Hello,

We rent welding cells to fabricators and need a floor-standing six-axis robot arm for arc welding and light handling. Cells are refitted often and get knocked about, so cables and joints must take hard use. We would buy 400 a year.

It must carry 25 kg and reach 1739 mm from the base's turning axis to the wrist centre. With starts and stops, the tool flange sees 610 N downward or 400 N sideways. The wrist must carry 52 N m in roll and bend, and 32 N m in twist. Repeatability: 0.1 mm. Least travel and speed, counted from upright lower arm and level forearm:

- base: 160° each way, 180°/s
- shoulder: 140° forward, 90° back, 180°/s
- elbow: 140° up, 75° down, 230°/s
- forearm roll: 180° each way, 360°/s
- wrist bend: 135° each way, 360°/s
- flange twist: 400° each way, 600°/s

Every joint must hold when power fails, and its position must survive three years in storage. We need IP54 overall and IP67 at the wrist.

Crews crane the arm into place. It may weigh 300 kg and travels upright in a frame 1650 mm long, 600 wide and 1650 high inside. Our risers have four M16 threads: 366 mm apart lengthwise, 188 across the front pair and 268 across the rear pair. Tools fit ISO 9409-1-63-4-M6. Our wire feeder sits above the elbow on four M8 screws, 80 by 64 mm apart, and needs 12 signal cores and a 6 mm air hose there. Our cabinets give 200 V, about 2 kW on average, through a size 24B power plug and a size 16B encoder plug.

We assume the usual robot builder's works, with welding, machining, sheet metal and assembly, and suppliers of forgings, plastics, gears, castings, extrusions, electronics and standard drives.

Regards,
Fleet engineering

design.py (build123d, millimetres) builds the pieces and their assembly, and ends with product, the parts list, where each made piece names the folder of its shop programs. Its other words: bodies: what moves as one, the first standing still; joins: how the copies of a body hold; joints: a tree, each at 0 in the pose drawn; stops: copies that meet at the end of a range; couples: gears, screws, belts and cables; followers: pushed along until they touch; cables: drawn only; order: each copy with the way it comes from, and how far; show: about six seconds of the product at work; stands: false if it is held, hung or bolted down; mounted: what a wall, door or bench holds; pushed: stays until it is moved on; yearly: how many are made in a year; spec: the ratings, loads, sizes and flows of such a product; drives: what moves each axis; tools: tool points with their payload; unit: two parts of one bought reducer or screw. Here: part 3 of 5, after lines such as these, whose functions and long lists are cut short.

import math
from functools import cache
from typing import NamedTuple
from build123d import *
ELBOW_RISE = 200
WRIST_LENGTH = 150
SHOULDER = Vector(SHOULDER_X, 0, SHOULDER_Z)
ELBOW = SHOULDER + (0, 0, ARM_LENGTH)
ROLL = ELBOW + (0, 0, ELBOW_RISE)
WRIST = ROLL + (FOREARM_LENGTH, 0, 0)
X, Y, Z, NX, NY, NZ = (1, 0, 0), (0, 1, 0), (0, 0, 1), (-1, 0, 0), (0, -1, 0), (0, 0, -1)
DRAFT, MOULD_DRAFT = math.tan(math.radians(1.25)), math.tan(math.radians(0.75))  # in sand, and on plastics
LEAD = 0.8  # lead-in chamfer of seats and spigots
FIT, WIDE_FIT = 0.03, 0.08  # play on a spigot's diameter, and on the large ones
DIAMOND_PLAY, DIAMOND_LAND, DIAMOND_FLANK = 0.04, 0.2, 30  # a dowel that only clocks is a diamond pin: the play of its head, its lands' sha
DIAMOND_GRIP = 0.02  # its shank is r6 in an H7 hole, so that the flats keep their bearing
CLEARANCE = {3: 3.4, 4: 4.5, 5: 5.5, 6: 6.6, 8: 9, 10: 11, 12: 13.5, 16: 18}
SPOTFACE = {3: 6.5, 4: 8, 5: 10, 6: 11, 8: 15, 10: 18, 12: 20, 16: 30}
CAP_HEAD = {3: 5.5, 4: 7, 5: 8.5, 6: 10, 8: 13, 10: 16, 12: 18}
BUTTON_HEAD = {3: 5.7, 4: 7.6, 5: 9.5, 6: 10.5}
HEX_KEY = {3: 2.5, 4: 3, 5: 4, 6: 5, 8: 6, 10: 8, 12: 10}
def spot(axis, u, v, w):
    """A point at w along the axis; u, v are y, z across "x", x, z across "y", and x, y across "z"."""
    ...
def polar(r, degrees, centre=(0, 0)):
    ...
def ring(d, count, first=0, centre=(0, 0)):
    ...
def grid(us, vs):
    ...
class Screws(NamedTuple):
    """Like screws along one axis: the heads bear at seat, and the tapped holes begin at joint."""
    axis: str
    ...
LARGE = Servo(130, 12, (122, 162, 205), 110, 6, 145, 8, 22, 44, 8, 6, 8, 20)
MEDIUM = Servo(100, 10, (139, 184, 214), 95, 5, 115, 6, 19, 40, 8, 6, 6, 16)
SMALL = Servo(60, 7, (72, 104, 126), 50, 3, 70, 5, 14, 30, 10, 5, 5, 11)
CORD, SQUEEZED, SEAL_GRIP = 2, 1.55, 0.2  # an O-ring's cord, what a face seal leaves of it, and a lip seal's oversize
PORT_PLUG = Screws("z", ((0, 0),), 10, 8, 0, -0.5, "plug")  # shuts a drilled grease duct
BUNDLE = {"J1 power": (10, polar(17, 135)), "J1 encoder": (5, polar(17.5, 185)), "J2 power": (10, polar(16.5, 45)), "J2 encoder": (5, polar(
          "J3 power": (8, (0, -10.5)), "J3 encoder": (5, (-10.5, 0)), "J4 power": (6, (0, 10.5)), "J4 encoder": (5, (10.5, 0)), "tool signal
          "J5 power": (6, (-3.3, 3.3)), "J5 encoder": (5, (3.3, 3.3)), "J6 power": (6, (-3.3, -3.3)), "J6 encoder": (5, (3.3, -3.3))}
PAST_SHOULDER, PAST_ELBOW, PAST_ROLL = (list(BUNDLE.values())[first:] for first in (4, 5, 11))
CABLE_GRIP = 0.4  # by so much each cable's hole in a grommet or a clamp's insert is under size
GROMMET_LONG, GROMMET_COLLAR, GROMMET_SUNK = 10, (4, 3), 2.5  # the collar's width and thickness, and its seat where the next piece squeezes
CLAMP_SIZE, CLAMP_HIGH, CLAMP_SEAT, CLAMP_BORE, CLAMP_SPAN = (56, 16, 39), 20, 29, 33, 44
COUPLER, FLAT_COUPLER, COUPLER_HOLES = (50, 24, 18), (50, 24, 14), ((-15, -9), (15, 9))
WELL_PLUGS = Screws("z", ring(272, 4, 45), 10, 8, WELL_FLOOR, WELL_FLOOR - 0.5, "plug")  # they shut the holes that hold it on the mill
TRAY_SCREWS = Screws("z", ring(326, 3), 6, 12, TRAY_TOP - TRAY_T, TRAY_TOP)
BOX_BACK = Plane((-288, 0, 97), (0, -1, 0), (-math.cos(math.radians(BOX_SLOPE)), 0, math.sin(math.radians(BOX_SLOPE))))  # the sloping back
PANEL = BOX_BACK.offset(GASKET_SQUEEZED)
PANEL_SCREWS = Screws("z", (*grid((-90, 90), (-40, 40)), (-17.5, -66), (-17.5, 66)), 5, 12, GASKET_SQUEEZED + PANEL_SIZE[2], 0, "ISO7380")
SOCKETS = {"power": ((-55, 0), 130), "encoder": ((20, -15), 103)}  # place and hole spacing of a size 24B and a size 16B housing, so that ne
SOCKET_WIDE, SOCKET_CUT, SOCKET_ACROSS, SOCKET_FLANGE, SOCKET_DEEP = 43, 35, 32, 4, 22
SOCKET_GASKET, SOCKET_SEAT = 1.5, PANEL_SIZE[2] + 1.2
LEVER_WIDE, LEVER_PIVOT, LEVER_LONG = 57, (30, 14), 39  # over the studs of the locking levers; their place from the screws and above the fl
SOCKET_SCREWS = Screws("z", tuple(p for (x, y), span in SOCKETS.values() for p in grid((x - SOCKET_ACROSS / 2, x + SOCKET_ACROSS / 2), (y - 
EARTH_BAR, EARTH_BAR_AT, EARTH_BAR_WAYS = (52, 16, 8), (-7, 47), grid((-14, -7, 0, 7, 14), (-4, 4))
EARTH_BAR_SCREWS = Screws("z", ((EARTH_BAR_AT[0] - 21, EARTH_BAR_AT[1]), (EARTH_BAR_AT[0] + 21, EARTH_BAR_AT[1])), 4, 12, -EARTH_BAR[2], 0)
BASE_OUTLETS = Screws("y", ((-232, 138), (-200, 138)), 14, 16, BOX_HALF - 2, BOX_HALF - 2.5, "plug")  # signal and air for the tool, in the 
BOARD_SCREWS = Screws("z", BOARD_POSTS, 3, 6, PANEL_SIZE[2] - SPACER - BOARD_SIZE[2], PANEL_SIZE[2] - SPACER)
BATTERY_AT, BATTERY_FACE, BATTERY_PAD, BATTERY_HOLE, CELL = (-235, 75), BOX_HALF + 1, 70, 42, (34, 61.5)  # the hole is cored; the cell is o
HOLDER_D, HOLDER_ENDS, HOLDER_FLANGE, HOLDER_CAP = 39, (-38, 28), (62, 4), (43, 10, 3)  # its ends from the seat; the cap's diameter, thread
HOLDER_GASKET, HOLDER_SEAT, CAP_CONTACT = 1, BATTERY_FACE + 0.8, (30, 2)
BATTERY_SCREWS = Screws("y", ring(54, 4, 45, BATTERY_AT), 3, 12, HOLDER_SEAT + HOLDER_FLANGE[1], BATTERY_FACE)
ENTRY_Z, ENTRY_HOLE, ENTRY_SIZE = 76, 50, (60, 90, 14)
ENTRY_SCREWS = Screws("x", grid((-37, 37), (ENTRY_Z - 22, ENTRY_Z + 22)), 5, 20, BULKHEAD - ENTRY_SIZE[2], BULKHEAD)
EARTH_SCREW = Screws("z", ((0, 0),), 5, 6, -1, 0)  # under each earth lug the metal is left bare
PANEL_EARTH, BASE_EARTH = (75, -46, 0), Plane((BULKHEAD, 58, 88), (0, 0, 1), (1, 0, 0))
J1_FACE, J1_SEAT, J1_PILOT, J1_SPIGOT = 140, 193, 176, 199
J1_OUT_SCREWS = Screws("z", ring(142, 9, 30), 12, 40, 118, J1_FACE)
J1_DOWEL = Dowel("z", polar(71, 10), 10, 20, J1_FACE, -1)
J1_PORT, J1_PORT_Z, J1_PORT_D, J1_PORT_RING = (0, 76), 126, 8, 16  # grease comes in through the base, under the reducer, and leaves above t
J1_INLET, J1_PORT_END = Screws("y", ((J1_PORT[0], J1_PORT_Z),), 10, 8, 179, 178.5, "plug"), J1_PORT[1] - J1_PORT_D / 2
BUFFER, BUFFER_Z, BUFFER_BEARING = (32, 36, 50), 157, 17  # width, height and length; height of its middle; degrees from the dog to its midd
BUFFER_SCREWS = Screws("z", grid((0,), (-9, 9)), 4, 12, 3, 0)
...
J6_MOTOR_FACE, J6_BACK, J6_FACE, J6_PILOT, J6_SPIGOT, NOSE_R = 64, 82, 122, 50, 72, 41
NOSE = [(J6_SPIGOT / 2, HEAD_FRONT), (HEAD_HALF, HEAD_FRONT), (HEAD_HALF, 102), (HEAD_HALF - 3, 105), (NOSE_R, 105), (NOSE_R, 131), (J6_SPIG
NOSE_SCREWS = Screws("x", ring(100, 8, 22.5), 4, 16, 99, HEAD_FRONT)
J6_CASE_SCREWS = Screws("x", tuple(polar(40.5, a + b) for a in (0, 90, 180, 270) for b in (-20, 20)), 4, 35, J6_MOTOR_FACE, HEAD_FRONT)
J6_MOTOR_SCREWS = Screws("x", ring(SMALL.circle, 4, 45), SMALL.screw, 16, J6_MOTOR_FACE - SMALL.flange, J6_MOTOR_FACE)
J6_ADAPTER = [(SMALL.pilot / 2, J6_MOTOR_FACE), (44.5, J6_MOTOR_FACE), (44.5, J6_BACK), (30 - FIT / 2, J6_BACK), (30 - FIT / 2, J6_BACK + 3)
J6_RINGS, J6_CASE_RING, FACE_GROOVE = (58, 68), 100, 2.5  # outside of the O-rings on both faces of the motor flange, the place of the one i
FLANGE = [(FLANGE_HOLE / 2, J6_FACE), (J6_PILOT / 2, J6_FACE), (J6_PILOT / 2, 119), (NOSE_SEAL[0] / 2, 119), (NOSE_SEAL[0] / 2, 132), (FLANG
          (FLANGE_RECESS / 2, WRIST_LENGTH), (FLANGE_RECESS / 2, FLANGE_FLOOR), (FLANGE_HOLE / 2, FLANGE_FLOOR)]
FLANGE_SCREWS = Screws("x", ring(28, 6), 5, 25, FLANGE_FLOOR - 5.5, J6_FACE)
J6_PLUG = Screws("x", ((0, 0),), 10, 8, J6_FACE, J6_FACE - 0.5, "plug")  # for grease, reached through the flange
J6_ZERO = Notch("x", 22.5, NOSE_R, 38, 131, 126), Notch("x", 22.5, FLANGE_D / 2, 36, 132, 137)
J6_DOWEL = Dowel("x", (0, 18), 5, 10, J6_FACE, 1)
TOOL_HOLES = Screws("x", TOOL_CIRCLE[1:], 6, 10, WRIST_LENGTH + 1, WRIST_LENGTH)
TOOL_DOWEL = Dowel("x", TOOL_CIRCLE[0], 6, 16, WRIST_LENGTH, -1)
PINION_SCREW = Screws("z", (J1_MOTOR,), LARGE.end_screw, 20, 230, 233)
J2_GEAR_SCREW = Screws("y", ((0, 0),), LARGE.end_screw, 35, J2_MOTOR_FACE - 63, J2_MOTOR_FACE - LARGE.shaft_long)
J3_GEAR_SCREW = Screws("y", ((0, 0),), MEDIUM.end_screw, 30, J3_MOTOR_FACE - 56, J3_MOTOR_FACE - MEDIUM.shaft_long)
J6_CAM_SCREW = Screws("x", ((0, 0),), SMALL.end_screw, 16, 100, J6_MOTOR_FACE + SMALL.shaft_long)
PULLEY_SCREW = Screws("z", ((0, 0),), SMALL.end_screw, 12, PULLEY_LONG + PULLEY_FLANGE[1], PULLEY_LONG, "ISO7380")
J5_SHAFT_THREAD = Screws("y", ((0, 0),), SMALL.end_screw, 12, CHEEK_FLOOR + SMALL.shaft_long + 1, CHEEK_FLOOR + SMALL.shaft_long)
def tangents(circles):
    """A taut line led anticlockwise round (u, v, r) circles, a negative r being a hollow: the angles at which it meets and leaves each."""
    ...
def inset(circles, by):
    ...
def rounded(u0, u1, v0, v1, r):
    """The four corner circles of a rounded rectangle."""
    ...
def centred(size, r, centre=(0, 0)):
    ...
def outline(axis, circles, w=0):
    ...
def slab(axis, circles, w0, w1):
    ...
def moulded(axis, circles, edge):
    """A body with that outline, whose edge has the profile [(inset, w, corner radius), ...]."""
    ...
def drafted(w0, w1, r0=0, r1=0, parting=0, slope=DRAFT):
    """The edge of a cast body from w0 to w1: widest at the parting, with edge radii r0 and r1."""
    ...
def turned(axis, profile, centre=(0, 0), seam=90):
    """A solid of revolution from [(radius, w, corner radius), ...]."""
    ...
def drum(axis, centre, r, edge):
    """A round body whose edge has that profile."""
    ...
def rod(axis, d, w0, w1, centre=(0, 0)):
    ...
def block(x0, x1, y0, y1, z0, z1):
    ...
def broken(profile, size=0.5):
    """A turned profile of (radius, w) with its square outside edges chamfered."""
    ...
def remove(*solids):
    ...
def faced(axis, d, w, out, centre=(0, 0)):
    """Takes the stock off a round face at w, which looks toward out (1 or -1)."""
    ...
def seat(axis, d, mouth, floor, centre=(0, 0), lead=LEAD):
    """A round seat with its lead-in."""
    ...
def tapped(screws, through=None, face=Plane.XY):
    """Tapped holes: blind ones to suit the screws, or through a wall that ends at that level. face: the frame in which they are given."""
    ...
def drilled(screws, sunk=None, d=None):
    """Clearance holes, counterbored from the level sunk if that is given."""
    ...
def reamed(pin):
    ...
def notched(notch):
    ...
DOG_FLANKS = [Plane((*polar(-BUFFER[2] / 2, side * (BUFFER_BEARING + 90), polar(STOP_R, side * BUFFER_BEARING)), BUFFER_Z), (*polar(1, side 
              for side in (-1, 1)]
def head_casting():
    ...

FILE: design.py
def make_wrist_head():
    with BuildPart() as head:
        add(head_casting().poured())
        faced("x", 130, HEAD_FRONT, 1)
        seat("x", HEAD_BORE, HEAD_FRONT, 44)
        tapped(NOSE_SCREWS)
        remove(block(-90, 100, HEAD_HALF, 70, -70, 70), block(-90, 100, -70, -HEAD_HALF, -70, 70))
        seat("y", J5_SPIGOT + 4, HEAD_HALF, 49, lead=0)
        seat("y", J5_PILOT, 49, J5_FACE)
        drilled(J5_OUT_SCREWS, 30)
        reamed(J5_DOWEL)
        reamed(J5_ZERO)
        seat("y", TRUNNION_SPIGOT, -HEAD_HALF, -43)
        tapped(TRUNNION_SCREWS, HEAD_ROOM[0])
        remove(rod("y", WRIST_SEAL_ROOM, -CHEEK_IN, WRIST_SEAL_FLOOR).cut(rod("y", WRIST_SEAL[0], -CHEEK_IN, WRIST_SEAL_FLOOR)))
    return head.part


def make_fork_plate():
    with BuildPart() as plate:
        with BuildSketch():
            RectangleRounded(*FORK_PLATE[:2], 6)
            with Locations(*FORK_PLATE_SCREWS.places):
                Circle(CLEARANCE[4] / 2, mode=Mode.SUBTRACT)
        extrude(amount=FORK_PLATE[2])
    return plate.part


def make_j5_motor_plate():
    with BuildPart() as plate:
        with BuildSketch():
            add(Face(outline("z", rounded(*J5_PLATE, 8))))
            with Locations(J5_MOTOR):
                Circle(SMALL.pilot / 2, mode=Mode.SUBTRACT)
            with Locations(*J5_MOTOR_SCREWS.places):
                Circle(SMALL.screw / 2, mode=Mode.SUBTRACT)
            with Locations(*J5_PLATE_SCREWS.places):
                SlotOverall(8, 5, mode=Mode.SUBTRACT)  # sets the belt's tension
        extrude(amount=J5_PLATE_T)
    return plate.part


def bracket_leg(end, stock=0):
    """The corners (x, z) of the leg that slides on the shelf, as far as x = end, with that stock on its milled edges."""
    (back, notch, floor), z = BRACKET_RELIEF, ELBOW_RISE + J4_MOTOR[1]
    (x0, x1), edge = BRACKET_LEG[:2], GUIDE_PLAY / 2 - stock
    return [(x0 + back, z - BRACKET_HALF), (end, z - BRACKET_HALF), (end, z + BRACKET_HALF), (x1 + notch, z + BRACKET_HALF), (x1 + notch, floor), (x1 - back, floor), (x1 - back, BRACKET_LAND),
            (x1 - edge, BRACKET_LAND), (x1 - edge, BRACKET_TOP), (x0 + edge, BRACKET_TOP), (x0 + edge, BRACKET_LAND), (x0 + back, BRACKET_LAND)]


def make_j4_motor_bracket():
    t, face, (y, z) = BRACKET_T, J4_MOTOR_FACE, (J4_MOTOR[0], ELBOW_RISE + J4_MOTOR[1])
    with BuildPart() as bracket:
        with BuildSketch(Plane.XY.offset(z - BRACKET_HALF)) as angle:
            Polygon((face, BRACKET_LEG[2]), (face + t, BRACKET_LEG[2]), (face + t, BRACKET_SEAT + t), (face - 2 * t, BRACKET_SEAT + t), (face - 2 * t, BRACKET_SEAT), (face, BRACKET_SEAT), align=None)
            fillet(angle.vertices().sort_by_distance((face, BRACKET_SEAT))[0], t)
            fillet(angle.vertices().sort_by_distance((face + t, BRACKET_SEAT + t))[0], 2 * t)
        extrude(amount=2 * BRACKET_HALF)
        with BuildSketch(Plane.XZ.offset(-BRACKET_SEAT)):
            Polygon(*bracket_leg(face - 2 * t), align=None)
            add([Face(outline("z", ends)) for ends in BRACKET_SLOTS], mode=Mode.SUBTRACT)
        extrude(amount=-t)
        with BuildSketch(Plane.YZ.offset(face)):
            with Locations((y, z)):
                Circle(SMALL.pilot / 2)
                with PolarLocations(SMALL.circle / 2, 4, 45):
                    Circle(SMALL.screw / 2)
        extrude(amount=t, mode=Mode.SUBTRACT)
    return bracket.part


def rising(root, tip, way=1, r=0):
    """The edge of a moulded body that narrows from its root, or with way = -1 of a hollow that widens from its floor."""
    return drafted(root, tip, r, 0, root, way * MOULD_DRAFT)


CHANNEL_R, CHANNEL_BACK, CHANNEL_TOP, LEAD_HALF = LOOP_R + LEAD_D / 2 + LOOP_PLAY, LOOP_FLOOR + LOOP_WALL, LOOP_TOP - LOOP_WALL, (LEAD_D - CABLE_GRIP) / 2


def at_tabs(solid):
    return [solid.moved(Pos(x, 0, 0) * Rot(0, -bearing, 0)) for x, bearing in LOOP_TABS]


def tab_windows():
    """The mould reaches the underside of each tab through the floor."""
    deep, half = LOOP_TAB[0] + 1, LOOP_TAB[1] / 2 + 1.5
    return at_tabs(moulded("y", rounded(CHANNEL_R - deep, CHANNEL_R + 0.6, -half, half, 1), rising(CHANNEL_BACK, LOOP_TOP)))


def leg_hollows():
    s, r = LOOP_SCREWS, SPOTFACE[LOOP_SCREWS.size] / 2
    return [drum("y", p, r, [(r - CLEARANCE[s.size] / 2, s.joint), (r - CLEARANCE[s.size] / 2, s.seat), *rising(s.seat, LOOP_FLOOR, -1)]) for p in s.places]


def make_lead_guide():
    """A channel round the drum and the loop, on four legs over the coupler."""
    channel, fixed, (long, thick) = [(LOOP_X - LOOP_TRAVEL, 0, CHANNEL_R), (0, 0, CHANNEL_R)], LOOP_X + LOOP_TRAVEL, LOOP_JAW
    with BuildPart() as guide:
        add(moulded("y", inset(channel, -LOOP_ROOT), rising(CHANNEL_BACK, CHANNEL_TOP)))
        remove(moulded("y", channel, rising(LOOP_FLOOR, CHANNEL_TOP, -1, LOOP_WALL / 4)))
        add(at_tabs(slab("y", rounded(CHANNEL_R - LOOP_TAB[0], CHANNEL_R + 1.5, -LOOP_TAB[1] / 2, LOOP_TAB[1] / 2, 1), LOOP_TOP, CHANNEL_TOP)))
        remove(*tab_windows())
        # the jaws, the drum's hole, and the window through which the leads go down to the coupler
        add([moulded("y", rounded(fixed, fixed + long, z, z + thick, 1), rising(LOOP_FLOOR, LOOP_TOP)) for z in (LOOP_R - LEAD_HALF - thick, LOOP_R + LEAD_HALF)])
        remove(rod("y", 2 * LOOP_R - LEAD_D + 2 * LOOP_PLAY, CHANNEL_BACK, LOOP_FLOOR))
        remove(slab("y", rounded(fixed + long + 1, -25, 6, CHANNEL_R - 1, 3), CHANNEL_BACK, LOOP_FLOOR))
        add([drum("y", p, SPOTFACE[LOOP_SCREWS.size] / 2 + LOOP_WALL, rising(CHANNEL_BACK, LOOP_SCREWS.joint)) for p in LOOP_SCREWS.places])
        remove(*leg_hollows())
    return guide.part


def make_lead_drum():
    """A cup: the leads come up through its floor, and are pressed between two curved ribs that lead them out to the rim."""
    floor, bend = DRUM_SCREWS.seat, polar(LOOP_R - LAID_R, DRUM_ENTRY)
    taper = (floor - LOOP_Y) * MOULD_DRAFT
    r, half = LOOP_R - LEAD_D / 2 + taper, LEAD_HALF - taper

    def curved(wide, way):
        corners = [spot("y", *polar(LAID_R + side * (wide - by), DRUM_ENTRY, bend), y) for side in (-1, 1) for by, y in rising(floor, CHANNEL_TOP, way)[::side]]
        return Solid.revolve(Face(Wire.make_polygon(corners)), DRUM_SPOKE + 90 - DRUM_ENTRY, Axis(spot("y", *bend, 0), NY))
    with BuildPart() as reel:
        add(drum("y", (0, 0), r, rising(DRUM_SCREWS.joint, CHANNEL_TOP)))
        remove(drum("y", (0, 0), r - LOOP_ROOT, rising(floor, CHANNEL_TOP, -1, LOOP_WALL / 4)).cut(curved(half + LOOP_ROOT, 1)))
        remove(drum("y", (0, 0), DRUM_MIDDLE / 2, rising(floor, CHANNEL_TOP, -1)))
        remove(curved(half, -1))
        remove(drum("y", polar(r, DRUM_ENTRY + DRUM_GAP), LOOP_ROOT, rising(floor, CHANNEL_TOP, -1)))  # blunts the rim's end
        remove(rod("y", DRUM_BORE, DRUM_SCREWS.joint, floor))
        drilled(DRUM_SCREWS)
    return reel.part


# ================================================================ turned pieces
def meridian(axis, profile):
    """A profile of (radius, w) as a face through the axis, with its edges broken."""
    return Face(Wire.make_polygon([spot(axis, *polar(r, 77), w) for r, w in broken(profile)]))

def involute(teeth):
    """The outline of a spur gear with its first tooth on +x."""
    pitch = MODULE * teeth / 2
    base, root, tip = pitch * math.cos(math.radians(20)), pitch - 1.25 * MODULE, pitch + MODULE

    def half(r):
        roll = math.acos(min(base / r, 1))
        return math.degrees((math.pi * MODULE / 2 - BACKLASH) / 2 / pitch + math.tan(math.radians(20)) - math.radians(20) - math.tan(roll) + roll)
    radii, edges = (root, pitch, tip), []
    for a in (360 * k / teeth for k in range(teeth)):
        rise, fall = [Vector(*polar(r, a - half(r))) for r in radii], [Vector(*polar(r, a + half(r))) for r in radii[::-1]]
        edges += [Edge.make_three_point_arc(*rise), Edge.make_line(rise[2], fall[0]), Edge.make_three_point_arc(*fall), Edge.make_line(fall[2], Vector(*polar(root, a + 360 / teeth - half(root))))]
    return Wire(edges)


def tooth_gaps(teeth, span):
    gaps = Face(Wire.make_circle(MODULE * (teeth + 6) / 2), [involute(teeth)])
    return Solid.extrude(gaps.moved(Pos(0, 0, span[0] - 1)), (0, 0, span[1] - span[0] + 2))


def keyway(motor):
    """How far a hub's keyway reaches from the axis (DIN 6885)."""
    return motor.shaft / 2 + motor.key / 2 - 0.2


def make_cable_pipe():
    with BuildPart() as pipe:
        revolve(meridian("z", PIPE), Axis.Z)
        remove(ring_groove("z", PIPE_SPIGOT, PIPE_RING_Z))
        drilled(PIPE_SCREWS)
    return pipe.part


def make_centre_gear():
    with BuildPart() as gear:
        revolve(meridian("z", GEAR_BLANK), Axis.Z)
        drilled(GEAR_SCREWS)
        remove(tooth_gaps(GEAR_TEETH, GEAR_Z))
    return gear.part


def make_pinion():
    with BuildPart() as pinion:
        revolve(meridian("z", PINION_BLANK), Axis.Z)
        remove(block(0, keyway(LARGE), -LARGE.key / 2, LARGE.key / 2, PINION_Z[0], J1_MOTOR_FACE), tooth_gaps(PINION_TEETH, PINION_Z))
    return pinion.part


def grooves(axis, teeth, w0, w1):
    r = PULLEY_R[teeth] - GROOVE_DEEP + GROOVE_D / 2
    return [slab(axis, [(*polar(r, a), GROOVE_D / 2), (*polar(r + 1.5, a), GROOVE_D / 2)], w0, w1) for a in (360 * k / teeth for k in range(teeth))]


def make_pulley():
    with BuildPart() as pulley:
        revolve(meridian("z", PULLEY), Axis.Z)
        remove(block(0, keyway(SMALL), -SMALL.key / 2, SMALL.key / 2, 0, PULLEY_LONG), *grooves("z", SMALL_TEETH, PULLEY_TEETH_AT, PULLEY_LONG + 1))
    return pulley.part


def make_pulley_flange():
    with BuildPart() as flange:
        Cylinder(PULLEY_FLANGE[0] / 2, PULLEY_FLANGE[1], align=(Align.CENTER, Align.CENTER, Align.MIN))
        Hole(CLEARANCE[SMALL.end_screw] / 2)
    return flange.part


def make_j4_pulley():
    with BuildPart() as pulley:
        revolve(meridian("x", J4_PULLEY), Axis.X)
        drilled(J4_PULLEY_SCREWS)
        remove(*grooves("x", LARGE_TEETH, J4_PULLEY_SCREWS.seat - 1, J4_PULLEY_SCREWS.joint + 1))
    return pulley.part


def make_j4_hub():
    with BuildPart() as hub:
        revolve(meridian("x", HUB), Axis.X)
        drilled(J4_OUT_SCREWS, TUBE_SEAT + 1)
        drilled(J4_INNER_SCREWS, TUBE_SEAT + 1)
        tapped(TUBE_SCREWS, TUBE_START)
        reamed(J4_DOWEL)
        reamed(TUBE_DOWEL.mate)
    return hub.part


def make_j4_sleeve():
    with BuildPart() as sleeve:
        revolve(meridian("x", SLEEVE), Axis.X)
    return sleeve.part


def make_trunnion():
    with BuildPart() as trunnion:
        revolve(meridian("y", TRUNNION), Axis.Y)
        drilled(TRUNNION_SCREWS, -76)
        tapped(DRUM_SCREWS)
    return trunnion.part


def make_j6_motor_flange():
    with BuildPart() as flange:
        revolve(meridian("x", J6_ADAPTER), Axis.X)
        drilled(J6_CASE_SCREWS)
        tapped(J6_MOTOR_SCREWS)
        remove(face_groove(J6_RINGS[0], J6_MOTOR_FACE))
    return flange.part


def make_nose():
    with BuildPart() as nose:
        revolve(meridian("x", NOSE), Axis.X)
        drilled(NOSE_SCREWS, 106)
        tapped(J6_CASE_SCREWS)
        notched(J6_ZERO[0])
    return nose.part


def make_tool_flange():
    with BuildPart() as flange:
        revolve(meridian("x", FLANGE), Axis.X)
        drilled(FLANGE_SCREWS, WRIST_LENGTH + 1)
        tapped(TOOL_HOLES)
        reamed(TOOL_DOWEL)
        reamed(J6_DOWEL)
        notched(J6_ZERO[1])
    return flange.part


# ================================================================ bought: motors. The shaft points along +z from the face, the plugs stand on +x
def plug_box(m, which):
    """Where the power or the encoder plug stands."""
    across = (m.square / 2 - 9, m.square / 2 + m.plug)
    if which == "power":
        back = max(0.42 * m.ends[0], 0.48 * m.square)
        return (*across, -m.plug - 1, -1, -back - 1.5 * m.plug, -back)
    if m is LARGE:
        return (17, 43, 18, 63, 2 - m.ends[2], 30 - m.ends[2])
    return (m.square / 4, across[1], 1, m.plug + 1, 2 - m.ends[2], 5 - m.ends[2] + m.plug)


def servo_case(m):
    half, corners = m.square / 2, ring(m.circle, 4, 45)
    with BuildPart() as case:
        with BuildSketch() as section:
            Rectangle(m.square, m.square)
            chamfer(section.vertices(), m.square / 18)
        extrude(amount=-m.ends[0])
        remove(*(slab("z", [(*p, SPOTFACE[m.screw] / 2 + 0.5), (p[0] * 1.3, p[1] * 1.3, m.screw * 2.2)], -m.ends[0], -m.flange) for p in corners))
        add(drum("z", (0, 0), (m.pilot - FIT) / 2, [(0, 0), (0, m.pilot_high - LEAD), (LEAD, m.pilot_high)]))
        add(block(*plug_box(m, "power")))
        remove(*(rod("z", CLEARANCE[m.screw], -m.flange, 1, p) for p in corners))
        remove(rod("z", m.shaft + 3.1, -m.ends[0], m.pilot_high), rod("z", half * 1.1, 12 - m.ends[0], -14))
        if m is not SMALL:
            remove(ring_groove("z", m.pilot, 2.4))
    return case.part


def servo_rotor(m):
    neck, core, r = m.shaft / 2 + 1.5, m.square * 0.275 - 0.5, m.shaft / 2
    with BuildPart() as rotor:
        add(turned("z", [(0, -m.ends[1] - 10), (neck, -m.ends[1] - 10), (neck, 12.2 - m.ends[0]), (core, 12.2 - m.ends[0]), (core, -14.2), (neck, -14.2), (neck, m.collar), (r, m.collar), (r, m.shaft_long - 0.5), (r - 0.5, m.shaft_long), (0, m.shaft_long)]))
        add(block(0, keyway(m) - 0.3, -m.key / 2 + 0.01, m.key / 2 - 0.01, m.collar + 2, m.shaft_long - 2))
        tapped(shaft_thread(m))
    return rotor.part


def shaft_thread(m):
    return Screws("z", ((0, 0),), m.end_screw, 2 * m.end_screw + 2, m.shaft_long + 1, m.shaft_long)


def servo_brake(m):
    with BuildPart() as brake:
        add(drum("z", (0, 0), m.circle / 2 - SPOTFACE[m.screw] / 2 - (18 if m is LARGE else 1), [(0, -m.ends[1], 0), (0, -m.ends[0])]))
        if m is LARGE:
            add(block(10, 43, 22, 66, 2 - m.ends[1], -m.ends[0] - 2))
        remove(rod("z", m.shaft + 3.1, -m.ends[1], -m.ends[0]))
    return brake.part


def servo_encoder(m):
    with BuildPart() as encoder:
        add(drum("z", (0, 0), 16 + m.square / 6, [(4, -m.ends[2]), (0, -m.ends[2], 3), (0, -m.ends[1])]))
        add(block(*plug_box(m, "encoder")))
        remove(rod("z", m.shaft + 3.1, -m.ends[1] - 11, -m.ends[1]))
    return encoder.part


def ring_groove(axis, d, w):
    """The groove for an O-ring at w on a spigot of diameter d."""
    return turned(axis, [(d / 2 - 0.8 * CORD, w - 0.68 * CORD), (d / 2 + 1, w - 0.68 * CORD), (d / 2 + 1, w + 0.68 * CORD), (d / 2 - 0.8 * CORD, w + 0.68 * CORD)])


def face_groove(d, x):
    """The groove for an O-ring of outside diameter d, in a face of the J6 drive that looks back."""
    return at("x", (0, 0), x, 1) * washer(d - CORD - FACE_GROOVE, d - CORD + FACE_GROOVE, SQUEEZED)


def o_ring(d, face=False):
    """On a spigot of diameter d, or on a face in a recess of that diameter."""
    with BuildPart() as seal:
        Torus(d / 2 - (0.5 if face else 0.3) * CORD, CORD / 2)
    return seal.part


# ================================================================ bought: reducers, their teeth and rollers not drawn
def unit_part(axis, profile, holes=(), threads=(), pin=None, cuts=()):
    with BuildPart() as part:
        revolve(meridian(axis, profile), Axis((0, 0, 0), spot(axis, 0, 0, 1)))
        for screws in holes:
            drilled(screws)
        for screws in threads:
            tapped(screws)
        if pin:
            remove(rod(axis, pin.d, pin.w + pin.way, pin.w - pin.way * pin.length / 2, pin.place))
        if cuts:
            remove(*cuts)
    return part.part


def race(r, w, way=1, gap=0):
    """The ridge by which a reducer's main bearing holds its output, going along the axis by way."""
    return [(r + gap, w - way * 4), (r + gap + 3, w), (r + gap, w + way * 4)]


def slot(axis, motor, w0, w1, toward):
    """The keyway of a reducer's input, pointing along (u, v)."""
    return Solid.extrude(Face(Wire.make_polygon([spot(axis, toward[0] * r - toward[1] * t, toward[1] * r + toward[0] * t, w0) for r, t in ((0, -motor.key / 2), (keyway(motor), -motor.key / 2), (keyway(motor), motor.key / 2), (0, motor.key / 2))])), spot(axis, 0, 0, w1 - w0))


H, WIDE_H = FIT / 2, WIDE_FIT / 2


def make_j1_case():
    return unit_part("z", [(88.1, 150), (106, 150), (106, J1_CASE_SCREWS.seat), (125, J1_CASE_SCREWS.seat), (125, J1_SEAT), (J1_SPIGOT / 2 - WIDE_H, J1_SEAT), (J1_SPIGOT / 2 - WIDE_H, 212), (88.1, 212), *race(88, 180, -1, 0.1)], [J1_CASE_SCREWS], cuts=[ring_groove("z", J1_SPIGOT, 199)])


def make_j1_carrier():
    return unit_part("z", [(PIPE_SPIGOT / 2, J1_FACE), (J1_PILOT / 2 - WIDE_H, J1_FACE), *race(88 - WIDE_H, 180), (88 - WIDE_H, 210), (42.1, 210), (42.1, 200), (45, 198), (45, 195.9), (PIPE_SPIGOT / 2, 195.9)], threads=[J1_OUT_SCREWS, PIPE_SCREWS], pin=J1_DOWEL,
                     cuts=[rod("z", J1_PORT_D, J1_FACE, 210, J1_PORT)])


def make_j1_input_sleeve():
    return unit_part("z", [(32, 196), (44.9, 196), (44.9, 197.9), (42, 199.9), (42, 211), (52, 211), (52, GEAR_Z[0]), (39 - H, GEAR_Z[0]), (39 - H, 228.5), (32, 228.5)], threads=[GEAR_SCREWS])


def cycloid_case(pilot, spigot, flange, face, floor, screws, ring_at):
    front, back, r = face + 12, floor - 2, pilot / 2
    return unit_part("y", [(r + 0.1, front), (spigot / 2, front), (spigot / 2, screws.seat), (flange / 2, screws.seat), (flange / 2, screws.joint), (spigot / 2 - WIDE_H, screws.joint), (spigot / 2 - WIDE_H, back),
                           (r + 0.1, back), *race(r, screws.seat + 8, -1, 0.1)], [screws], cuts=[ring_groove("y", spigot, ring_at)])


def cycloid_carrier(pilot, hole, floor, case_screws, screws, pin):
    r = pilot / 2 - WIDE_H
    return unit_part("y", [(hole, screws.joint), (r, screws.joint), *race(r, case_screws.seat + 8), (r, floor - 4), (hole, floor - 4)], threads=[screws], pin=pin)


def make_j2_case():
    return cycloid_case(J2_PILOT, J2_SPIGOT, J2_FLANGE, J2_FACE, J2_FLOOR, J2_CASE_SCREWS, J2_CASE_RING)


def make_j2_carrier():
    return cycloid_carrier(J2_PILOT, 20.3, J2_FLOOR, J2_CASE_SCREWS, J2_OUT_SCREWS, J2_DOWEL)


def input_gear(axis, motor, face, way, r, end, toward):
    collar, floor = face + way * motor.collar, face + way * (motor.shaft_long + 1)
    return unit_part(axis, [(motor.shaft / 2, collar), (r, collar), (r, end), (CLEARANCE[motor.end_screw] / 2, end), (CLEARANCE[motor.end_screw] / 2, floor), (motor.shaft / 2, floor)], cuts=[slot(axis, motor, collar, floor, toward)])


def make_j2_input_gear():
    return input_gear("y", LARGE, J2_MOTOR_FACE, -1, 20, J2_GEAR_SCREW.seat, (0, -1))


def make_j3_case():
    return cycloid_case(J3_PILOT, J3_SPIGOT, J3_FLANGE, J3_FACE, J3_FLOOR, J3_CASE_SCREWS, J3_CASE_RING)


def make_j3_carrier():
    return cycloid_carrier(J3_PILOT, 16.8, J3_FLOOR, J3_CASE_SCREWS, J3_OUT_SCREWS, J3_DOWEL)


def make_j3_input_gear():
    return input_gear("y", MEDIUM, J3_MOTOR_FACE, -1, 16.5, J3_GEAR_SCREW.seat, (0, 1))


def make_j4_circular_spline():
    front, r = J4_CASE_SCREWS.seat, J4_PILOT / 2 + 0.1
    return unit_part("x", [(22.6, 241), (J4_SPIGOT / 2 - H, 241), (J4_SPIGOT / 2 - H, J4_SEAT), (J4_FLANGE / 2, J4_SEAT), (J4_FLANGE / 2, front), (50, front), (50, 290), (r, 290), (r, 286), (44, 286),
                           (44, 253), (22.6, 253)], [J4_CASE_SCREWS])


def make_j4_flexspline():
    return unit_part("x", [(41.3, 256), (43.8, 256), (43.8, 285), (J4_PILOT / 2 - H, 285), (J4_PILOT / 2 - H, J4_FACE), (22.6, J4_FACE), (22.6, 282), (41.3, 282)], threads=[J4_OUT_SCREWS], pin=J4_DOWEL)


def make_j4_inner_ring():
    r, bore = J4_RACE / 2 - 1.5, J4_BEARING[0] / 2
    return unit_part("x", [(bore, J4_BEARING_X), (r, J4_BEARING_X), *race(r, J4_BEARING_X + J4_BEARING[2] / 2), (r, ELBOW_FRONT), (bore, ELBOW_FRONT)], threads=[J4_INNER_SCREWS])


def make_j4_outer_ring():
    r, rim = J4_RACE / 2 - 1.45, J4_BEARING[1] / 2
    with BuildPart() as outer_ring:
        revolve(meridian("x", [(rim, J4_BEARING_X), (r, J4_BEARING_X), *race(r, J4_BEARING_X + J4_BEARING[2] / 2), (r, ELBOW_FRONT), (rim, ELBOW_FRONT)]), Axis.X)
        drilled(J4_OUTER_SCREWS, ELBOW_FRONT + 1, 9.5)
    return outer_ring.part


def make_j4_wave_generator():
    return unit_part("x", [(18, 217), (22.5 - H, 217), (22.5 - H, 232), (30, 232), (30, 240.8), (22.5, 240.8), (22.5, 253.2), (41, 253.2), (41, 272), (22.5, 272), (22.5, 304), (18, 304)], threads=[J4_PULLEY_SCREWS])


def make_j5_circular_spline():
    return unit_part("y", [(33.1, 51), (J5_SPIGOT / 2 - H, 51), (J5_SPIGOT / 2 - H, CHEEK_FLOOR), (53.5, CHEEK_FLOOR), (53.5, 76), (42, 76), (42, 80), (14, 80), (14, 75), (8.6, 75), (8.6, 72), (33.1, 72), *race(33, 57, -1, 0.1)], [J5_CASE_SCREWS])


def make_j5_flexspline():
    return unit_part("y", [(0, J5_FACE), (J5_PILOT / 2 - H, J5_FACE), *race(33 - H, 57), (33 - H, 71.5), (31, 71.5), (31, 60), (0, 60)], threads=[J5_OUT_SCREWS], pin=J5_DOWEL)


def make_j5_wave_generator():
    m, face = SMALL, CHEEK_FLOOR
    with BuildPart() as shaft:
        add(turned("y", [(0, 60.2), (30.8, 60.2), (30.8, 71.8), (8.5, 71.8), (8.5, face + m.collar), (7, face + m.collar), (7, face + m.shaft_long), (0, face + m.shaft_long)]))
        add(block(-m.key / 2 + 0.01, m.key / 2 - 0.01, face + m.collar + 2, face + m.shaft_long - 2, 0, keyway(m) - 0.3))
        tapped(J5_SHAFT_THREAD)
    return shaft.part


def make_j6_circular_spline():
    return unit_part("x", [(30, J6_BACK), (HEAD_BORE / 2 - H, J6_BACK), (HEAD_BORE / 2 - H, HEAD_FRONT), (J6_SPIGOT / 2 - H, HEAD_FRONT), (J6_SPIGOT / 2 - H, 117), (25.1, 117), *race(25, 111, -1, 0.1), (25.1, 86), (30, 86)], [J6_CASE_SCREWS],
                     cuts=[face_groove(J6_RINGS[1], J6_BACK), ring_groove("x", J6_SPIGOT, J6_CASE_RING)])


def make_j6_flexspline():
    return unit_part("x", [(23.2, 87), (25 - H, 87), *race(25 - H, 111), (J6_PILOT / 2 - H, J6_FACE), (0, J6_FACE), (0, 107), (23.2, 107)], threads=[FLANGE_SCREWS, J6_PLUG], pin=J6_DOWEL, cuts=[rod("x", J6_PLUG.core, 106, J6_FACE)])


def make_j6_wave_generator():
    return input_gear("x", SMALL, J6_MOTOR_FACE, 1, 23, J6_CAM_SCREW.seat, (-1, 0))


# ================================================================ bought: the rest
def bearing_ring(outer):
    a, b, w = BEARING[0] / 2, BEARING[1] / 2, BEARING[2]
    middle = [((a + b) / 2 + 0.05 * outer + r, z) for r, z in ((-1, 0), (-1, 2), (1.5, w / 2), (-1, w - 2), (-1, w))]
    return unit_part("z", [(b if outer else a, w), (b if outer else a, 0), *middle])


def lip_seal(shaft, bore, wide):
    with BuildPart() as seal:
        add(turned("z", [((bore + SEAL_GRIP) / 2, 0), ((bore + SEAL_GRIP) / 2, wide), (bore / 2 - 2, wide), (bore / 2 - 2, 2), (shaft / 2 + 3, 2), (shaft / 2 + 2, wide - 1), (shaft / 2 - 0.3, wide - 2.5), (shaft / 2 + 1.5, 0)]))
    return seal.part


def belt(centres, teeth):
    """An HTD belt in the plane z = 0, from a pulley at the origin to one on +x; its teeth are drawn on the free runs."""
    wheels = [(0, 0, PULLEY_R[teeth[0]] + 0.02), (centres, 0, PULLEY_R[teeth[1]] + 0.02)]
    with BuildPart() as band:
        add(slab("z", inset(wheels, -BELT_BACK), -BELT_WIDE / 2, BELT_WIDE / 2))
        inside = slab("z", wheels, -BELT_WIDE, BELT_WIDE)
        for a in tangents(wheels)[0]:
            p, q = (Vector(*polar(r - 0.3, a, (u, v))) for u, v, r in wheels)
            inside = inside.cut(*(rod("z", 3.05, -10, 10, tuple(p + (q - p).normalized() * s)[:2]) for s in range(15, int((q - p).length) - 14, BELT_PITCH)))
        remove(inside)
    return band.part


@cache
def screw(kind, size, length):
    with BuildPart() as part:
        tip = min(0.6, 0.12 * size)
        shank = [(0, -length), (size / 2 - tip, -length), (size / 2, tip - length), (size / 2, 0)]
        if kind == "ISO4762":
            top, key, deep = size, HEX_KEY[size], 0.55 * size
            add(turned("z", [*shank, (CAP_HEAD[size] / 2, 0), (CAP_HEAD[size] / 2, 0.9 * top), (CAP_HEAD[size] / 2 - 0.1 * top, top), (0, top)]))
        elif kind == "ISO7380":
            top, key, deep = 0.55 * size, HEX_KEY[size - 1], 0.3 * size
            add(turned("z", [*shank, (BUTTON_HEAD[size] / 2, 0), (BUTTON_HEAD[size] / 2, 0.15 * top), (0.68 * size, 0.8 * top, 0.4 * size), (0.38 * size, top), (0, top)]))
        else:
            top, key, deep = 0, 5, 4
            add(turned("z", [*shank, (0, 0)]))
        with BuildSketch(Plane.XY.offset(top)):
            RegularPolygon(key / 2, 6, major_radius=False)
        extrude(amount=-deep, mode=Mode.SUBTRACT)
    return part.part


def washer(bore, d, thick):
    return turned("z", [(bore / 2, 0), (d / 2, 0), (d / 2, thick), (bore / 2, thick)])


def diamond_pin(pin):
    """A round shank from z = 0, and a head that bears only on two lands, toward +y and -y."""
    r, head, half, land = (pin.d + DIAMOND_GRIP) / 2, (pin.d - DIAMOND_PLAY) / 2, pin.length / 2, DIAMOND_LAND * pin.d / 2
    flank = [(land, -head), (land + head * math.tan(math.radians(DIAMOND_FLANK)), 0), (land, head), (land, r), (r, r), (r, -r), (land, -r)]
    with BuildPart() as diamond:
        revolve(meridian("z", [(0, 0), (r, 0), (r, half), (head, half), (head, pin.length), (0, pin.length)]), Axis.Z)
        with BuildSketch(Plane.XY.offset(half)):
            with PolarLocations(0, 2):
                Polygon(*flank[::-1], align=None)
        extrude(amount=half, mode=Mode.SUBTRACT)
    return diamond.part


def v_ring(shaft, section, fitted):
    """A V-ring as fitted: its stretched body is drawn 1 into its seat, and its lip a little into the face that it runs on; free, the lip stands LIP_BENT beyond that face."""
    r, tip = shaft / 2, fitted + 0.3
    with BuildPart() as seal:
        add(turned("z", [(r - 1, 0), (r + section, 0), (r + section, 5), (r + 1.5, 5.5), (r + section + 0.5, tip - 0.8), (r + section, tip), (r - 1, 6.5)]))
    return seal.part


def mouth_seal(bore):
    """A face seal whose case is pressed into that bore. Its lip is drawn as fitted, a little into the face that it runs on; free, it stands LIP_BENT beyond that face."""
    r, tip = bore / 2, MOUTH_SUNK + MOUTH_GAP + 0.4
    root, run = r - LIP_ROOT, r - LIP_TIP
    with BuildPart() as seal:
        add(turned("z", [(root, 0), (r + SEAL_GRIP / 2, 0), (r + SEAL_GRIP / 2, MOUTH_SUNK), (r - 1.5, MOUTH_SUNK), (r - 1.5, 2), (root + 2, 2), (run + 0.5, tip), (run - 1, tip), (root, 2)]))
    return seal.part


def stop_pad(d):
    with BuildPart() as pad:
        add(drum("z", (0, 0), d / 2, [(0, 0), (0, d / 2, 2), (3, d / 2)]))
        drilled(PAD_SCREW, d / 2 + 1)
    return pad.part


def make_j1_buffer():
    with BuildPart() as buffer:
        with BuildSketch():
            RectangleRounded(*BUFFER[:2], 3)
        extrude(amount=BUFFER[2])
        drilled(BUFFER_SCREWS, BUFFER[2] + 1)
    return buffer.part


CLAMP_SCREWS = Screws("z", ring(CLAMP_SPAN, 2), 5, 35, CLAMP_SEAT, 0)
CLAMP_INSERTS = CLAMP_SCREWS._replace(length=ARM_CLAMP_SCREWS.length, seat=-ARM_PLATE[2])


def cable_block(from_below):
    foot = ARM_CLAMP_FOOT if from_below else 0
    with BuildPart() as clamp:
        with BuildSketch():
            RectangleRounded(*CLAMP_SIZE[:2], 3)
        extrude(amount=foot + CLAMP_SIZE[2])
        remove(rod("y", CLAMP_BORE, -10, 10, (0, foot + CLAMP_HIGH)))
        if from_below:
            tapped(CLAMP_INSERTS)
        else:
            drilled(CLAMP_SCREWS, 2 * CLAMP_HIGH)
    return clamp.part


def gripping(body, cables):
    """A rubber body with a tight hole for each cable."""
    with BuildPart() as insert:
        add(body)
        remove(*(rod("z", d - CABLE_GRIP, -20, 20, place) for d, place in cables))
    return insert.part


def make_clamp_insert():
    return gripping(rod("z", CLAMP_BORE + 0.8, -CLAMP_SIZE[1] / 2, CLAMP_SIZE[1] / 2), PAST_SHOULDER)


def grommet(hole, cables):
    """For a hole of that diameter, which it fills tightly; its collar comes first along z."""
    r, (wide, thick) = hole / 2, GROMMET_COLLAR
    return gripping(turned("z", [(0, 0), (r + wide, 0), (r + wide, thick), (r + 1, thick), (r + 1, GROMMET_LONG - 2), (r - 1, GROMMET_LONG), (0, GROMMET_LONG)]), cables)


def make_neck_grommet():
    x0, x1, z0, z1 = NECK_BORE
    turn = across(SHOULDER_RUN[0], (0, 0, 0)).inverse() * facing((0, 0, 0), NY, X)
    return gripping(turn * moulded("z", rounded((x0 - x1) / 2, (x1 - x0) / 2, (z0 - z1) / 2, (z1 - z0) / 2, 14), [(1, 0), (-0.8, 2), (-0.8, GROMMET_LONG)]), PAST_SHOULDER)

def plug_pair(size, fixing):
    """A latching plug and socket with hoods and strain relief, in a holder; the cables enter at both ends."""
    with BuildPart() as coupler:
        with BuildSketch():
            RectangleRounded(*size[:2], 2)
        extrude(amount=size[2])
        drilled(fixing, size[2] + 1, 5.8)
    return coupler.part


def outlet(bore):
    """A bulkhead fitting with an M14 x 1 thread; the line inside ends at its tail, and bore takes the plug or hose outside."""
    with BuildPart() as fitting:
        add(rod("z", BASE_OUTLETS.size, -BASE_OUTLETS.length, 12))
        with BuildSketch():
            RegularPolygon(8.5, 6, major_radius=False)
        extrude(amount=5)
        remove(rod("z", bore, 2, 12))
    return fitting.part


def make_cable_entry():
    with BuildPart() as frame:
        with BuildSketch():
            RectangleRounded(*ENTRY_SIZE[:2], 5)
            with Locations(*((ENTRY_Z - z, y) for y, z in ENTRY_SCREWS.places)):
                Circle(CLEARANCE[ENTRY_SCREWS.size] / 2, mode=Mode.SUBTRACT)
            for d, place in BUNDLE.values():
                with Locations(place):
                    Circle(d / 2, mode=Mode.SUBTRACT)
        extrude(amount=ENTRY_SIZE[2])
    return frame.part


def socket_flange(span):
    with BuildSketch() as flange:
        RectangleRounded(SOCKET_WIDE, span + 10, 4)
        with GridLocations(SOCKET_ACROSS, span, 2, 2):
            Circle(CLEARANCE[SOCKET_SCREWS.size] / 2, mode=Mode.SUBTRACT)
    return flange.sketch


def socket_gasket(span):
    with BuildPart() as gasket:
        extrude(socket_flange(span), amount=SOCKET_GASKET)
        with BuildSketch():
            RectangleRounded(SOCKET_CUT, span - 17, 3)
        extrude(amount=SOCKET_GASKET, mode=Mode.SUBTRACT)
    return gasket.part


def socket(span, pins):
    """A rectangular bulkhead connector with its insert, and its two locking levers laid open. pins: (diameter, places)."""
    half = span / 2 - 9.5
    with BuildPart() as housing:
        extrude(socket_flange(span), amount=SOCKET_FLANGE)
        add(slab("z", rounded(-21, 21, -half - 4, half + 4, 6), SOCKET_FLANGE, 27))
        add(slab("z", rounded(-17, 17, -half, half, 4), -SOCKET_DEEP, 0))
        remove(slab("z", rounded(-17.5, 17.5, -half - 0.5, half + 0.5, 4), 14, 30))
        add([rod("z", d, 14, 24, p) for d, places in pins for p in places])
        for end in (-1, 1):
            pivot, stud = (end * (span / 2 - LEVER_PIVOT[0]), LEVER_PIVOT[1]), LEVER_WIDE / 2
            grip = (pivot[0] + end * LEVER_LONG, pivot[1] - 5)
            for side in (-1, 1):
                add([rod("x", 6, side * 20, side * stud, pivot), slab("x", [(*pivot, 7), (*grip, 5)], side * (stud - 4), side * (stud - 2))])
            add(rod("x", 8, 3 - stud, stud - 3, grip))
    return housing.part


POWER_MODULES = [14.7 * (k - 2.5) for k in range(6)]  # three with two 70 A contacts, one with three of 40 A, two with twelve of 10 A


def make_power_socket():
    return socket(SOCKETS["power"][1], [(6, grid((-7, 7), POWER_MODULES[:3])), (4, grid((-9, 0, 9), POWER_MODULES[3:4])),
                                        (1.6, grid((-9, -3, 3, 9), [v + row for v in POWER_MODULES[4:] for row in (-4.5, 0, 4.5)]))])


def make_encoder_socket():
    return socket(SOCKETS["encoder"][1], [(1.6, grid((-9, -3, 3, 9), [6 * (k - 4.5) for k in range(10)]))])


def make_earth_bar():
    with BuildPart() as bar:
        with BuildSketch():
            RectangleRounded(*EARTH_BAR[:2], 2)
            with Locations(*((u - EARTH_BAR_AT[0], 0) for u, _ in EARTH_BAR_SCREWS.places)):
                Circle(CLEARANCE[EARTH_BAR_SCREWS.size] / 2, mode=Mode.SUBTRACT)
        extrude(amount=-EARTH_BAR[2])
        remove(*(rod("z", 2.4, -EARTH_BAR[2], -2, p) for p in EARTH_BAR_WAYS))
    return bar.part


def make_battery():
    with BuildPart() as cell:
        Cylinder(CELL[0] / 2, CELL[1] - 1.5, align=(Align.CENTER, Align.CENTER, Align.MIN))
        Cylinder(4.5, CELL[1], align=(Align.CENTER, Align.CENTER, Align.MIN))
    return cell.part


def holder_flange():
    with BuildSketch() as flange:
        Circle(HOLDER_FLANGE[0] / 2)
        Circle(HOLDER_D / 2, mode=Mode.SUBTRACT)
        with Locations(*((u - BATTERY_AT[0], v - BATTERY_AT[1]) for u, v in BATTERY_SCREWS.places)):
            Circle(CLEARANCE[BATTERY_SCREWS.size] / 2, mode=Mode.SUBTRACT)
    return flange.sketch


def make_holder_gasket():
    with BuildPart() as gasket:
        extrude(holder_flange(), amount=HOLDER_GASKET)
    return gasket.part


def make_battery_holder():
    with BuildPart() as holder:
        extrude(holder_flange(), amount=HOLDER_FLANGE[1])
        add(rod("z", HOLDER_D, *HOLDER_ENDS))
        remove(rod("z", CELL[0] + 0.8, HOLDER_ENDS[1] - CELL[1], HOLDER_ENDS[1]))
    return holder.part


def make_battery_cap():
    (d, thread, crown), mouth = HOLDER_CAP, HOLDER_ENDS[1]
    top = mouth + SQUEEZED + crown
    with BuildPart() as cap:
        add(drum("z", (0, 0), d / 2, [(0, mouth - thread), (0, top, 1), (2, top)]))
        remove(rod("z", HOLDER_D, mouth - thread, mouth + SQUEEZED), rod("z", CAP_CONTACT[0], mouth, mouth + CAP_CONTACT[1]))
        add(slab("z", centred((d - 8, 5), 2), top, top + 7))
    return cap.part


def make_earth_lug():
    with BuildPart() as lug:
        with BuildSketch():
            Circle(5)
            with Locations((-9, 0)):
                Rectangle(14, 5)
            Circle(2.65, mode=Mode.SUBTRACT)
        extrude(amount=-1)
        add(block(-17, -9, -2.5, 2.5, -5, -1))
    return lug.part


# ================================================================ where things sit
def facing(origin, z, x=None):
    return Plane(origin, x_dir=x, z_dir=z).location


def at(axis, place, w, way, origin=(0, 0, 0)):
    """A place on a face, with local z along the axis times way."""
    return facing(spot(axis, *place, w) + origin, spot(axis, 0, 0, way))


def seated(screws, frame):
    return [frame * at(screws.axis, p, screws.seat, -screws.way) for p in screws.places]


def pin_at(pin, origin):
    return at(pin.axis, pin.place, pin.w + pin.way * (pin.deep - pin.length), pin.way, origin) * drum("z", (0, 0), pin.d / 2, [(0.5, 0), (0, 0.5), (0, pin.length - 0.5), (0.5, pin.length)])


def diamond_at(pin, origin, centre=(0, 0), sunk=False):
    """Its flats look along the line to the spigot or round dowel at centre, so it only clocks. sunk: the shank stands in the piece that lies toward way, down to the end of its hole."""
    foot, way = (pin.end, -pin.way) if sunk else (pin.w - pin.way * pin.deep, pin.way)
    return facing(spot(pin.axis, *pin.place, foot) + origin, spot(pin.axis, 0, 0, way), spot(pin.axis, *pin.place, 0) - spot(pin.axis, *centre, 0)) * diamond_pin(pin)


def side_plate(origin, y):
    """A plate drawn in x and y, stood up on the plane y with its thickness toward the viewer."""
    return facing(Vector(origin) + (0, y, 0), (0, -1, 0), (1, 0, 0))


FLOOR, AT_SHOULDER, AT_ELBOW, AT_ROLL, AT_WRIST = Location(), Pos(SHOULDER), Pos(ELBOW), Pos(ROLL), Pos(WRIST)
AT_GEAR = Rot(0, 0, J1_MOTOR_BEARING + 180 / GEAR_TEETH)
AT_PINION = Pos(*J1_MOTOR) * Rot(0, 0, J1_MOTOR_BEARING + 180)
MOTORS = {1: (LARGE, facing((*J1_MOTOR, J1_MOTOR_FACE), (0, 0, -1), (0, -1, 0))),
          2: (LARGE, facing(SHOULDER + (0, J2_MOTOR_FACE, 0), (0, -1, 0), (0, 0, -1))),
          3: (MEDIUM, facing(ELBOW + (0, J3_MOTOR_FACE, 0), (0, -1, 0), (0, 0, 1))),
          4: (SMALL, facing(ROLL + (J4_MOTOR_FACE, *J4_MOTOR), (1, 0, 0), (0, -1, 0))),
          5: (SMALL, facing(WRIST + (J5_MOTOR[0], CHEEK_FLOOR, 0), (0, 1, 0), (0, 0, 1))),
          6: (SMALL, facing(WRIST + (J6_MOTOR_FACE, 0, 0), (1, 0, 0), (0, -1, 0)))}
AT_J1_ROTOR = AT_PINION * facing((0, 0, J1_MOTOR_FACE), (0, 0, -1), (1, 0, 0))
PULLEYS = [place * Pos(0, 0, SMALL.collar) for place in (MOTORS[4][1], MOTORS[5][1], Pos(-J5_MOTOR[0], 0, 0) * MOTORS[5][1])]
BELT_MIDDLE = SMALL.collar + (PULLEY_TEETH_AT + PULLEY_LONG) / 2
COVER_SIDES = [AT_WRIST, AT_WRIST * Rot(180, 0, 0)]
PADS = [*(stop.plane.location for stop in J2_STOPS), *(AT_ELBOW * stop.plane.location for stop in J3_STOPS)]
COUPLERS = [AT_ELBOW * ELBOW_COUPLER.location, AT_WRIST * CHEEK_COUPLER.location]
OUTLETS = [*zip(seated(BASE_OUTLETS, FLOOR), seated(ELBOW_OUTLETS, AT_ELBOW))]  # both ends of the signal line, and of the air line
EARTHS = [PANEL.location * Pos(PANEL_EARTH), BASE_EARTH.location, AT_SHOULDER * ARM_EARTH.location]
AT_DOG, AT_BATTERY = Rot(0, 0, 180), at("y", BATTERY_AT, HOLDER_SEAT, 1)
BUFFERS = [AT_DOG * flank.location for flank in DOG_FLANKS]

# every group of screws, with the frames in which it sits
SCREWS = {
    "Panel screw": (PANEL_SCREWS, [BOX_BACK.location]), "Socket screw": (SOCKET_SCREWS, [PANEL.location]), "Board screw": (BOARD_SCREWS, [PANEL.location]),
    "Battery screw": (BATTERY_SCREWS, [FLOOR]), "Earth screw": (EARTH_SCREW, EARTHS), "Earth bar screw": (EARTH_BAR_SCREWS, [PANEL.location]), "Entry screw": (ENTRY_SCREWS, [FLOOR]),
    "J1 carrier screw": (J1_OUT_SCREWS, [FLOOR]), "J1 case screw": (J1_CASE_SCREWS, [FLOOR]), "J1 motor screw": (J1_MOTOR_SCREWS, [FLOOR]), "Pipe screw": (PIPE_SCREWS, [FLOOR]),
    "Gear screw": (GEAR_SCREWS, [AT_GEAR]), "Pinion screw": (PINION_SCREW, [FLOOR]), "J1 grease plug": (J1_OUTLET, [FLOOR]), "Base grease plug": (J1_INLET, [FLOOR]),
    "J2 case screw": (J2_CASE_SCREWS, [AT_SHOULDER]), "J2 carrier screw": (J2_OUT_SCREWS, [AT_SHOULDER]), "J2 motor screw": (J2_MOTOR_SCREWS, [AT_SHOULDER]),
    "J2 gear screw": (J2_GEAR_SCREW, [AT_SHOULDER]), "J2 grease plug": (J2_INLET, [AT_SHOULDER]), "J2 pad screw": (PAD_SCREW, PADS[:2]),
    "Neck screw": (NECK_SCREWS, [AT_SHOULDER]), "Shoulder cover screw": (SHOULDER_SCREWS, [AT_SHOULDER]), "Shoulder clamp screw": (SHOULDER_CLAMP_SCREWS, [AT_SHOULDER]),
    "Lower oval screw": (OVAL_SCREWS[0], [AT_SHOULDER]), "Upper oval screw": (OVAL_SCREWS[1], [AT_SHOULDER]), "Arm clamp screw": (ARM_CLAMP_SCREWS, [AT_SHOULDER]),
    "Lower hub plug": (J2_HUB_PLUG, [AT_SHOULDER]), "Upper hub plug": (J3_HUB_PLUG, [AT_ELBOW]), "Lower tie plug": (TIE_PLUGS[0], [AT_SHOULDER]), "Upper tie plug": (TIE_PLUGS[1], [AT_SHOULDER]),
    "J3 case screw": (J3_CASE_SCREWS, [AT_ELBOW]), "J3 carrier screw": (J3_OUT_SCREWS, [AT_ELBOW]), "J3 motor screw": (J3_MOTOR_SCREWS, [AT_ELBOW]),
    "J3 gear screw": (J3_GEAR_SCREW, [AT_ELBOW]), "J3 grease plug": (PORT_PLUG, [AT_ELBOW * J3_INLET.location]), "J3 pad screw": (PAD_SCREW, PADS[2:]),
    "Motor cover screw": (MOTOR_COVER_SCREWS, [AT_ELBOW]), "Lid screw": (LID_SCREWS, [AT_ELBOW]), "Bracket screw": (BRACKET_SCREWS, [AT_ELBOW]),
    "Duct screw": (DUCT_SCREWS, [AT_ELBOW]), "Elbow cover screw": (ELBOW_COVER_SCREWS, [AT_ELBOW]), "Duct clamp screw": (DUCT_CLAMP_SCREWS, [AT_ELBOW]),
    "J4 case screw": (J4_CASE_SCREWS, [AT_ROLL]), "J4 hub screw": (J4_OUT_SCREWS, [AT_ROLL]), "J4 motor screw": (J4_MOTOR_SCREWS, [AT_ROLL]),
    "J4 pulley screw": (J4_PULLEY_SCREWS, [AT_ROLL]), "Tube screw": (TUBE_SCREWS, [AT_ROLL]), "Pulley screw": (PULLEY_SCREW, PULLEYS),
    "Fork screw": (FORK_SCREWS, [AT_WRIST]), "Drain screw": (DRAIN_SCREW, [AT_WRIST]), "Fork plate screw": (FORK_PLATE_SCREWS, [AT_WRIST]), "Wrist cover screw": (COVER_SCREWS, COVER_SIDES),
    "J5 case screw": (J5_CASE_SCREWS, [AT_WRIST]), "J5 output screw": (J5_OUT_SCREWS, [AT_WRIST]), "J5 motor screw": (J5_MOTOR_SCREWS, [AT_WRIST]),
    "J5 plate screw": (J5_PLATE_SCREWS, [AT_WRIST]), "Trunnion screw": (TRUNNION_SCREWS, [AT_WRIST]),
    "J6 case screw": (J6_CASE_SCREWS, [AT_WRIST]), "J6 motor screw": (J6_MOTOR_SCREWS, [AT_WRIST]), "J6 cam screw": (J6_CAM_SCREW, [AT_WRIST]),
    "Nose screw": (NOSE_SCREWS, [AT_WRIST]), "Flange screw": (FLANGE_SCREWS, [AT_WRIST]), "J6 grease plug": (J6_PLUG, [AT_WRIST]), "Coupler screw": (COUPLER_SCREWS, COUPLERS[:1]),
    "Tray screw": (TRAY_SCREWS, [FLOOR]), "Well plug": (WELL_PLUGS, [FLOOR]), "Cone plug": (CONE_PLUGS, [FLOOR]), "Hatch screw": (HATCH_SCREWS, [FLOOR]),
    "Dog screw": (DOG_SCREW, [FLOOR]), "Buffer screw": (BUFFER_SCREWS, BUFFERS), "Wedge screw": (WEDGE_SCREWS, [FLOOR]),
    "Grease outlet plug": (PORT_PLUG, [AT_SHOULDER * mouth.location for mouth in GREASE_OUTLETS]), "Clamp plate screw": (ARM_PLATE_SCREWS, [AT_SHOULDER]),
    "J4 outer ring screw": (J4_OUTER_SCREWS, [AT_ROLL]), "J4 inner ring screw": (J4_INNER_SCREWS, [AT_ROLL]),
    "Cheek coupler screw": (FLAT_COUPLER_SCREWS, COUPLERS[1:]), "Lead guide screw": (LOOP_SCREWS, [AT_WRIST]), "Lead drum screw": (DRUM_SCREWS, [AT_WRIST])}


def screws(name):
    group, frames = SCREWS[name]
    return [place * screw(group.kind, group.size, group.length) for frame in frames for place in seated(group, frame)]


# ================================================================ harness
def stations(corners, across=None):
    """(body, point, direction, and two directions across it) at both ends of each bend of a run through (body, corner, radius)."""
    points, out = [Vector(c[1]) for c in corners], []
    ahead = (points[1] - points[0]).normalized()
    if across is None:
        across = ahead.cross(Vector(0, -1, 0) if abs(ahead.Y) < 0.9 else Vector(1, 0, 0)).normalized()
    for k, (body, _, radius) in enumerate(corners):
        after = (points[k + 1] - points[k]).normalized() if k + 1 < len(points) else ahead
        turn = ahead.get_angle(after)
        back = radius * math.tan(math.radians(turn) / 2)
        here = [(body, points[k] - ahead * back, ahead, across, ahead.cross(across))]
        if turn > 0.01:
            across = across.rotate(Axis((0, 0, 0), ahead.cross(after)), turn)
            here += [(body, points[k] + after * back, after, across, after.cross(across))] * (back > 0.5)
        out.append(here)
        ahead = after
    return out


def laid(run, offset=(0, 0)):
    return [[body, [round(v, 2) for v in p + a * offset[0] + b * offset[1]], [round(v, 4) for v in way]] for corner in run for body, p, way, a, b in corner]


def on(body, origin, *corners):
    return [(body, Vector(origin) + c[:3], c[3]) for c in corners]


def stretches(*parts):
    """The stations of one run, split again into the parts that it is given in."""
    whole = iter(stations([corner for part in parts for corner in part]))
    return [[next(whole) for _ in part] for part in parts]


HARNESS_Y, ARM_CLAMP_Y = (SHOULDER_RIM - CLAMP_HIGH, DUCT_FLOOR - CLAMP_HIGH), ARM_CLAMP[0] - ARM_CLAMP_FOOT - CLAMP_HIGH
PIPE_TOP, FORK_END = PIPE_BOSS_TOP + GROMMET_COLLAR[1], FORK_DOWEL.w - GROMMET_SUNK + GROMMET_COLLAR[1]
COUPLER_ENDS = [[(place * Pos(side * size[0] / 2, 0, size[2] / 2)).position for side in (-1, 1)] for place, size in zip(COUPLERS, (COUPLER, FLAT_COUPLER))]
COUPLER_Y, COUPLER_Z = BRACKET_SEAT + COUPLER[2] / 2, ELBOW_COUPLER.origin.Z
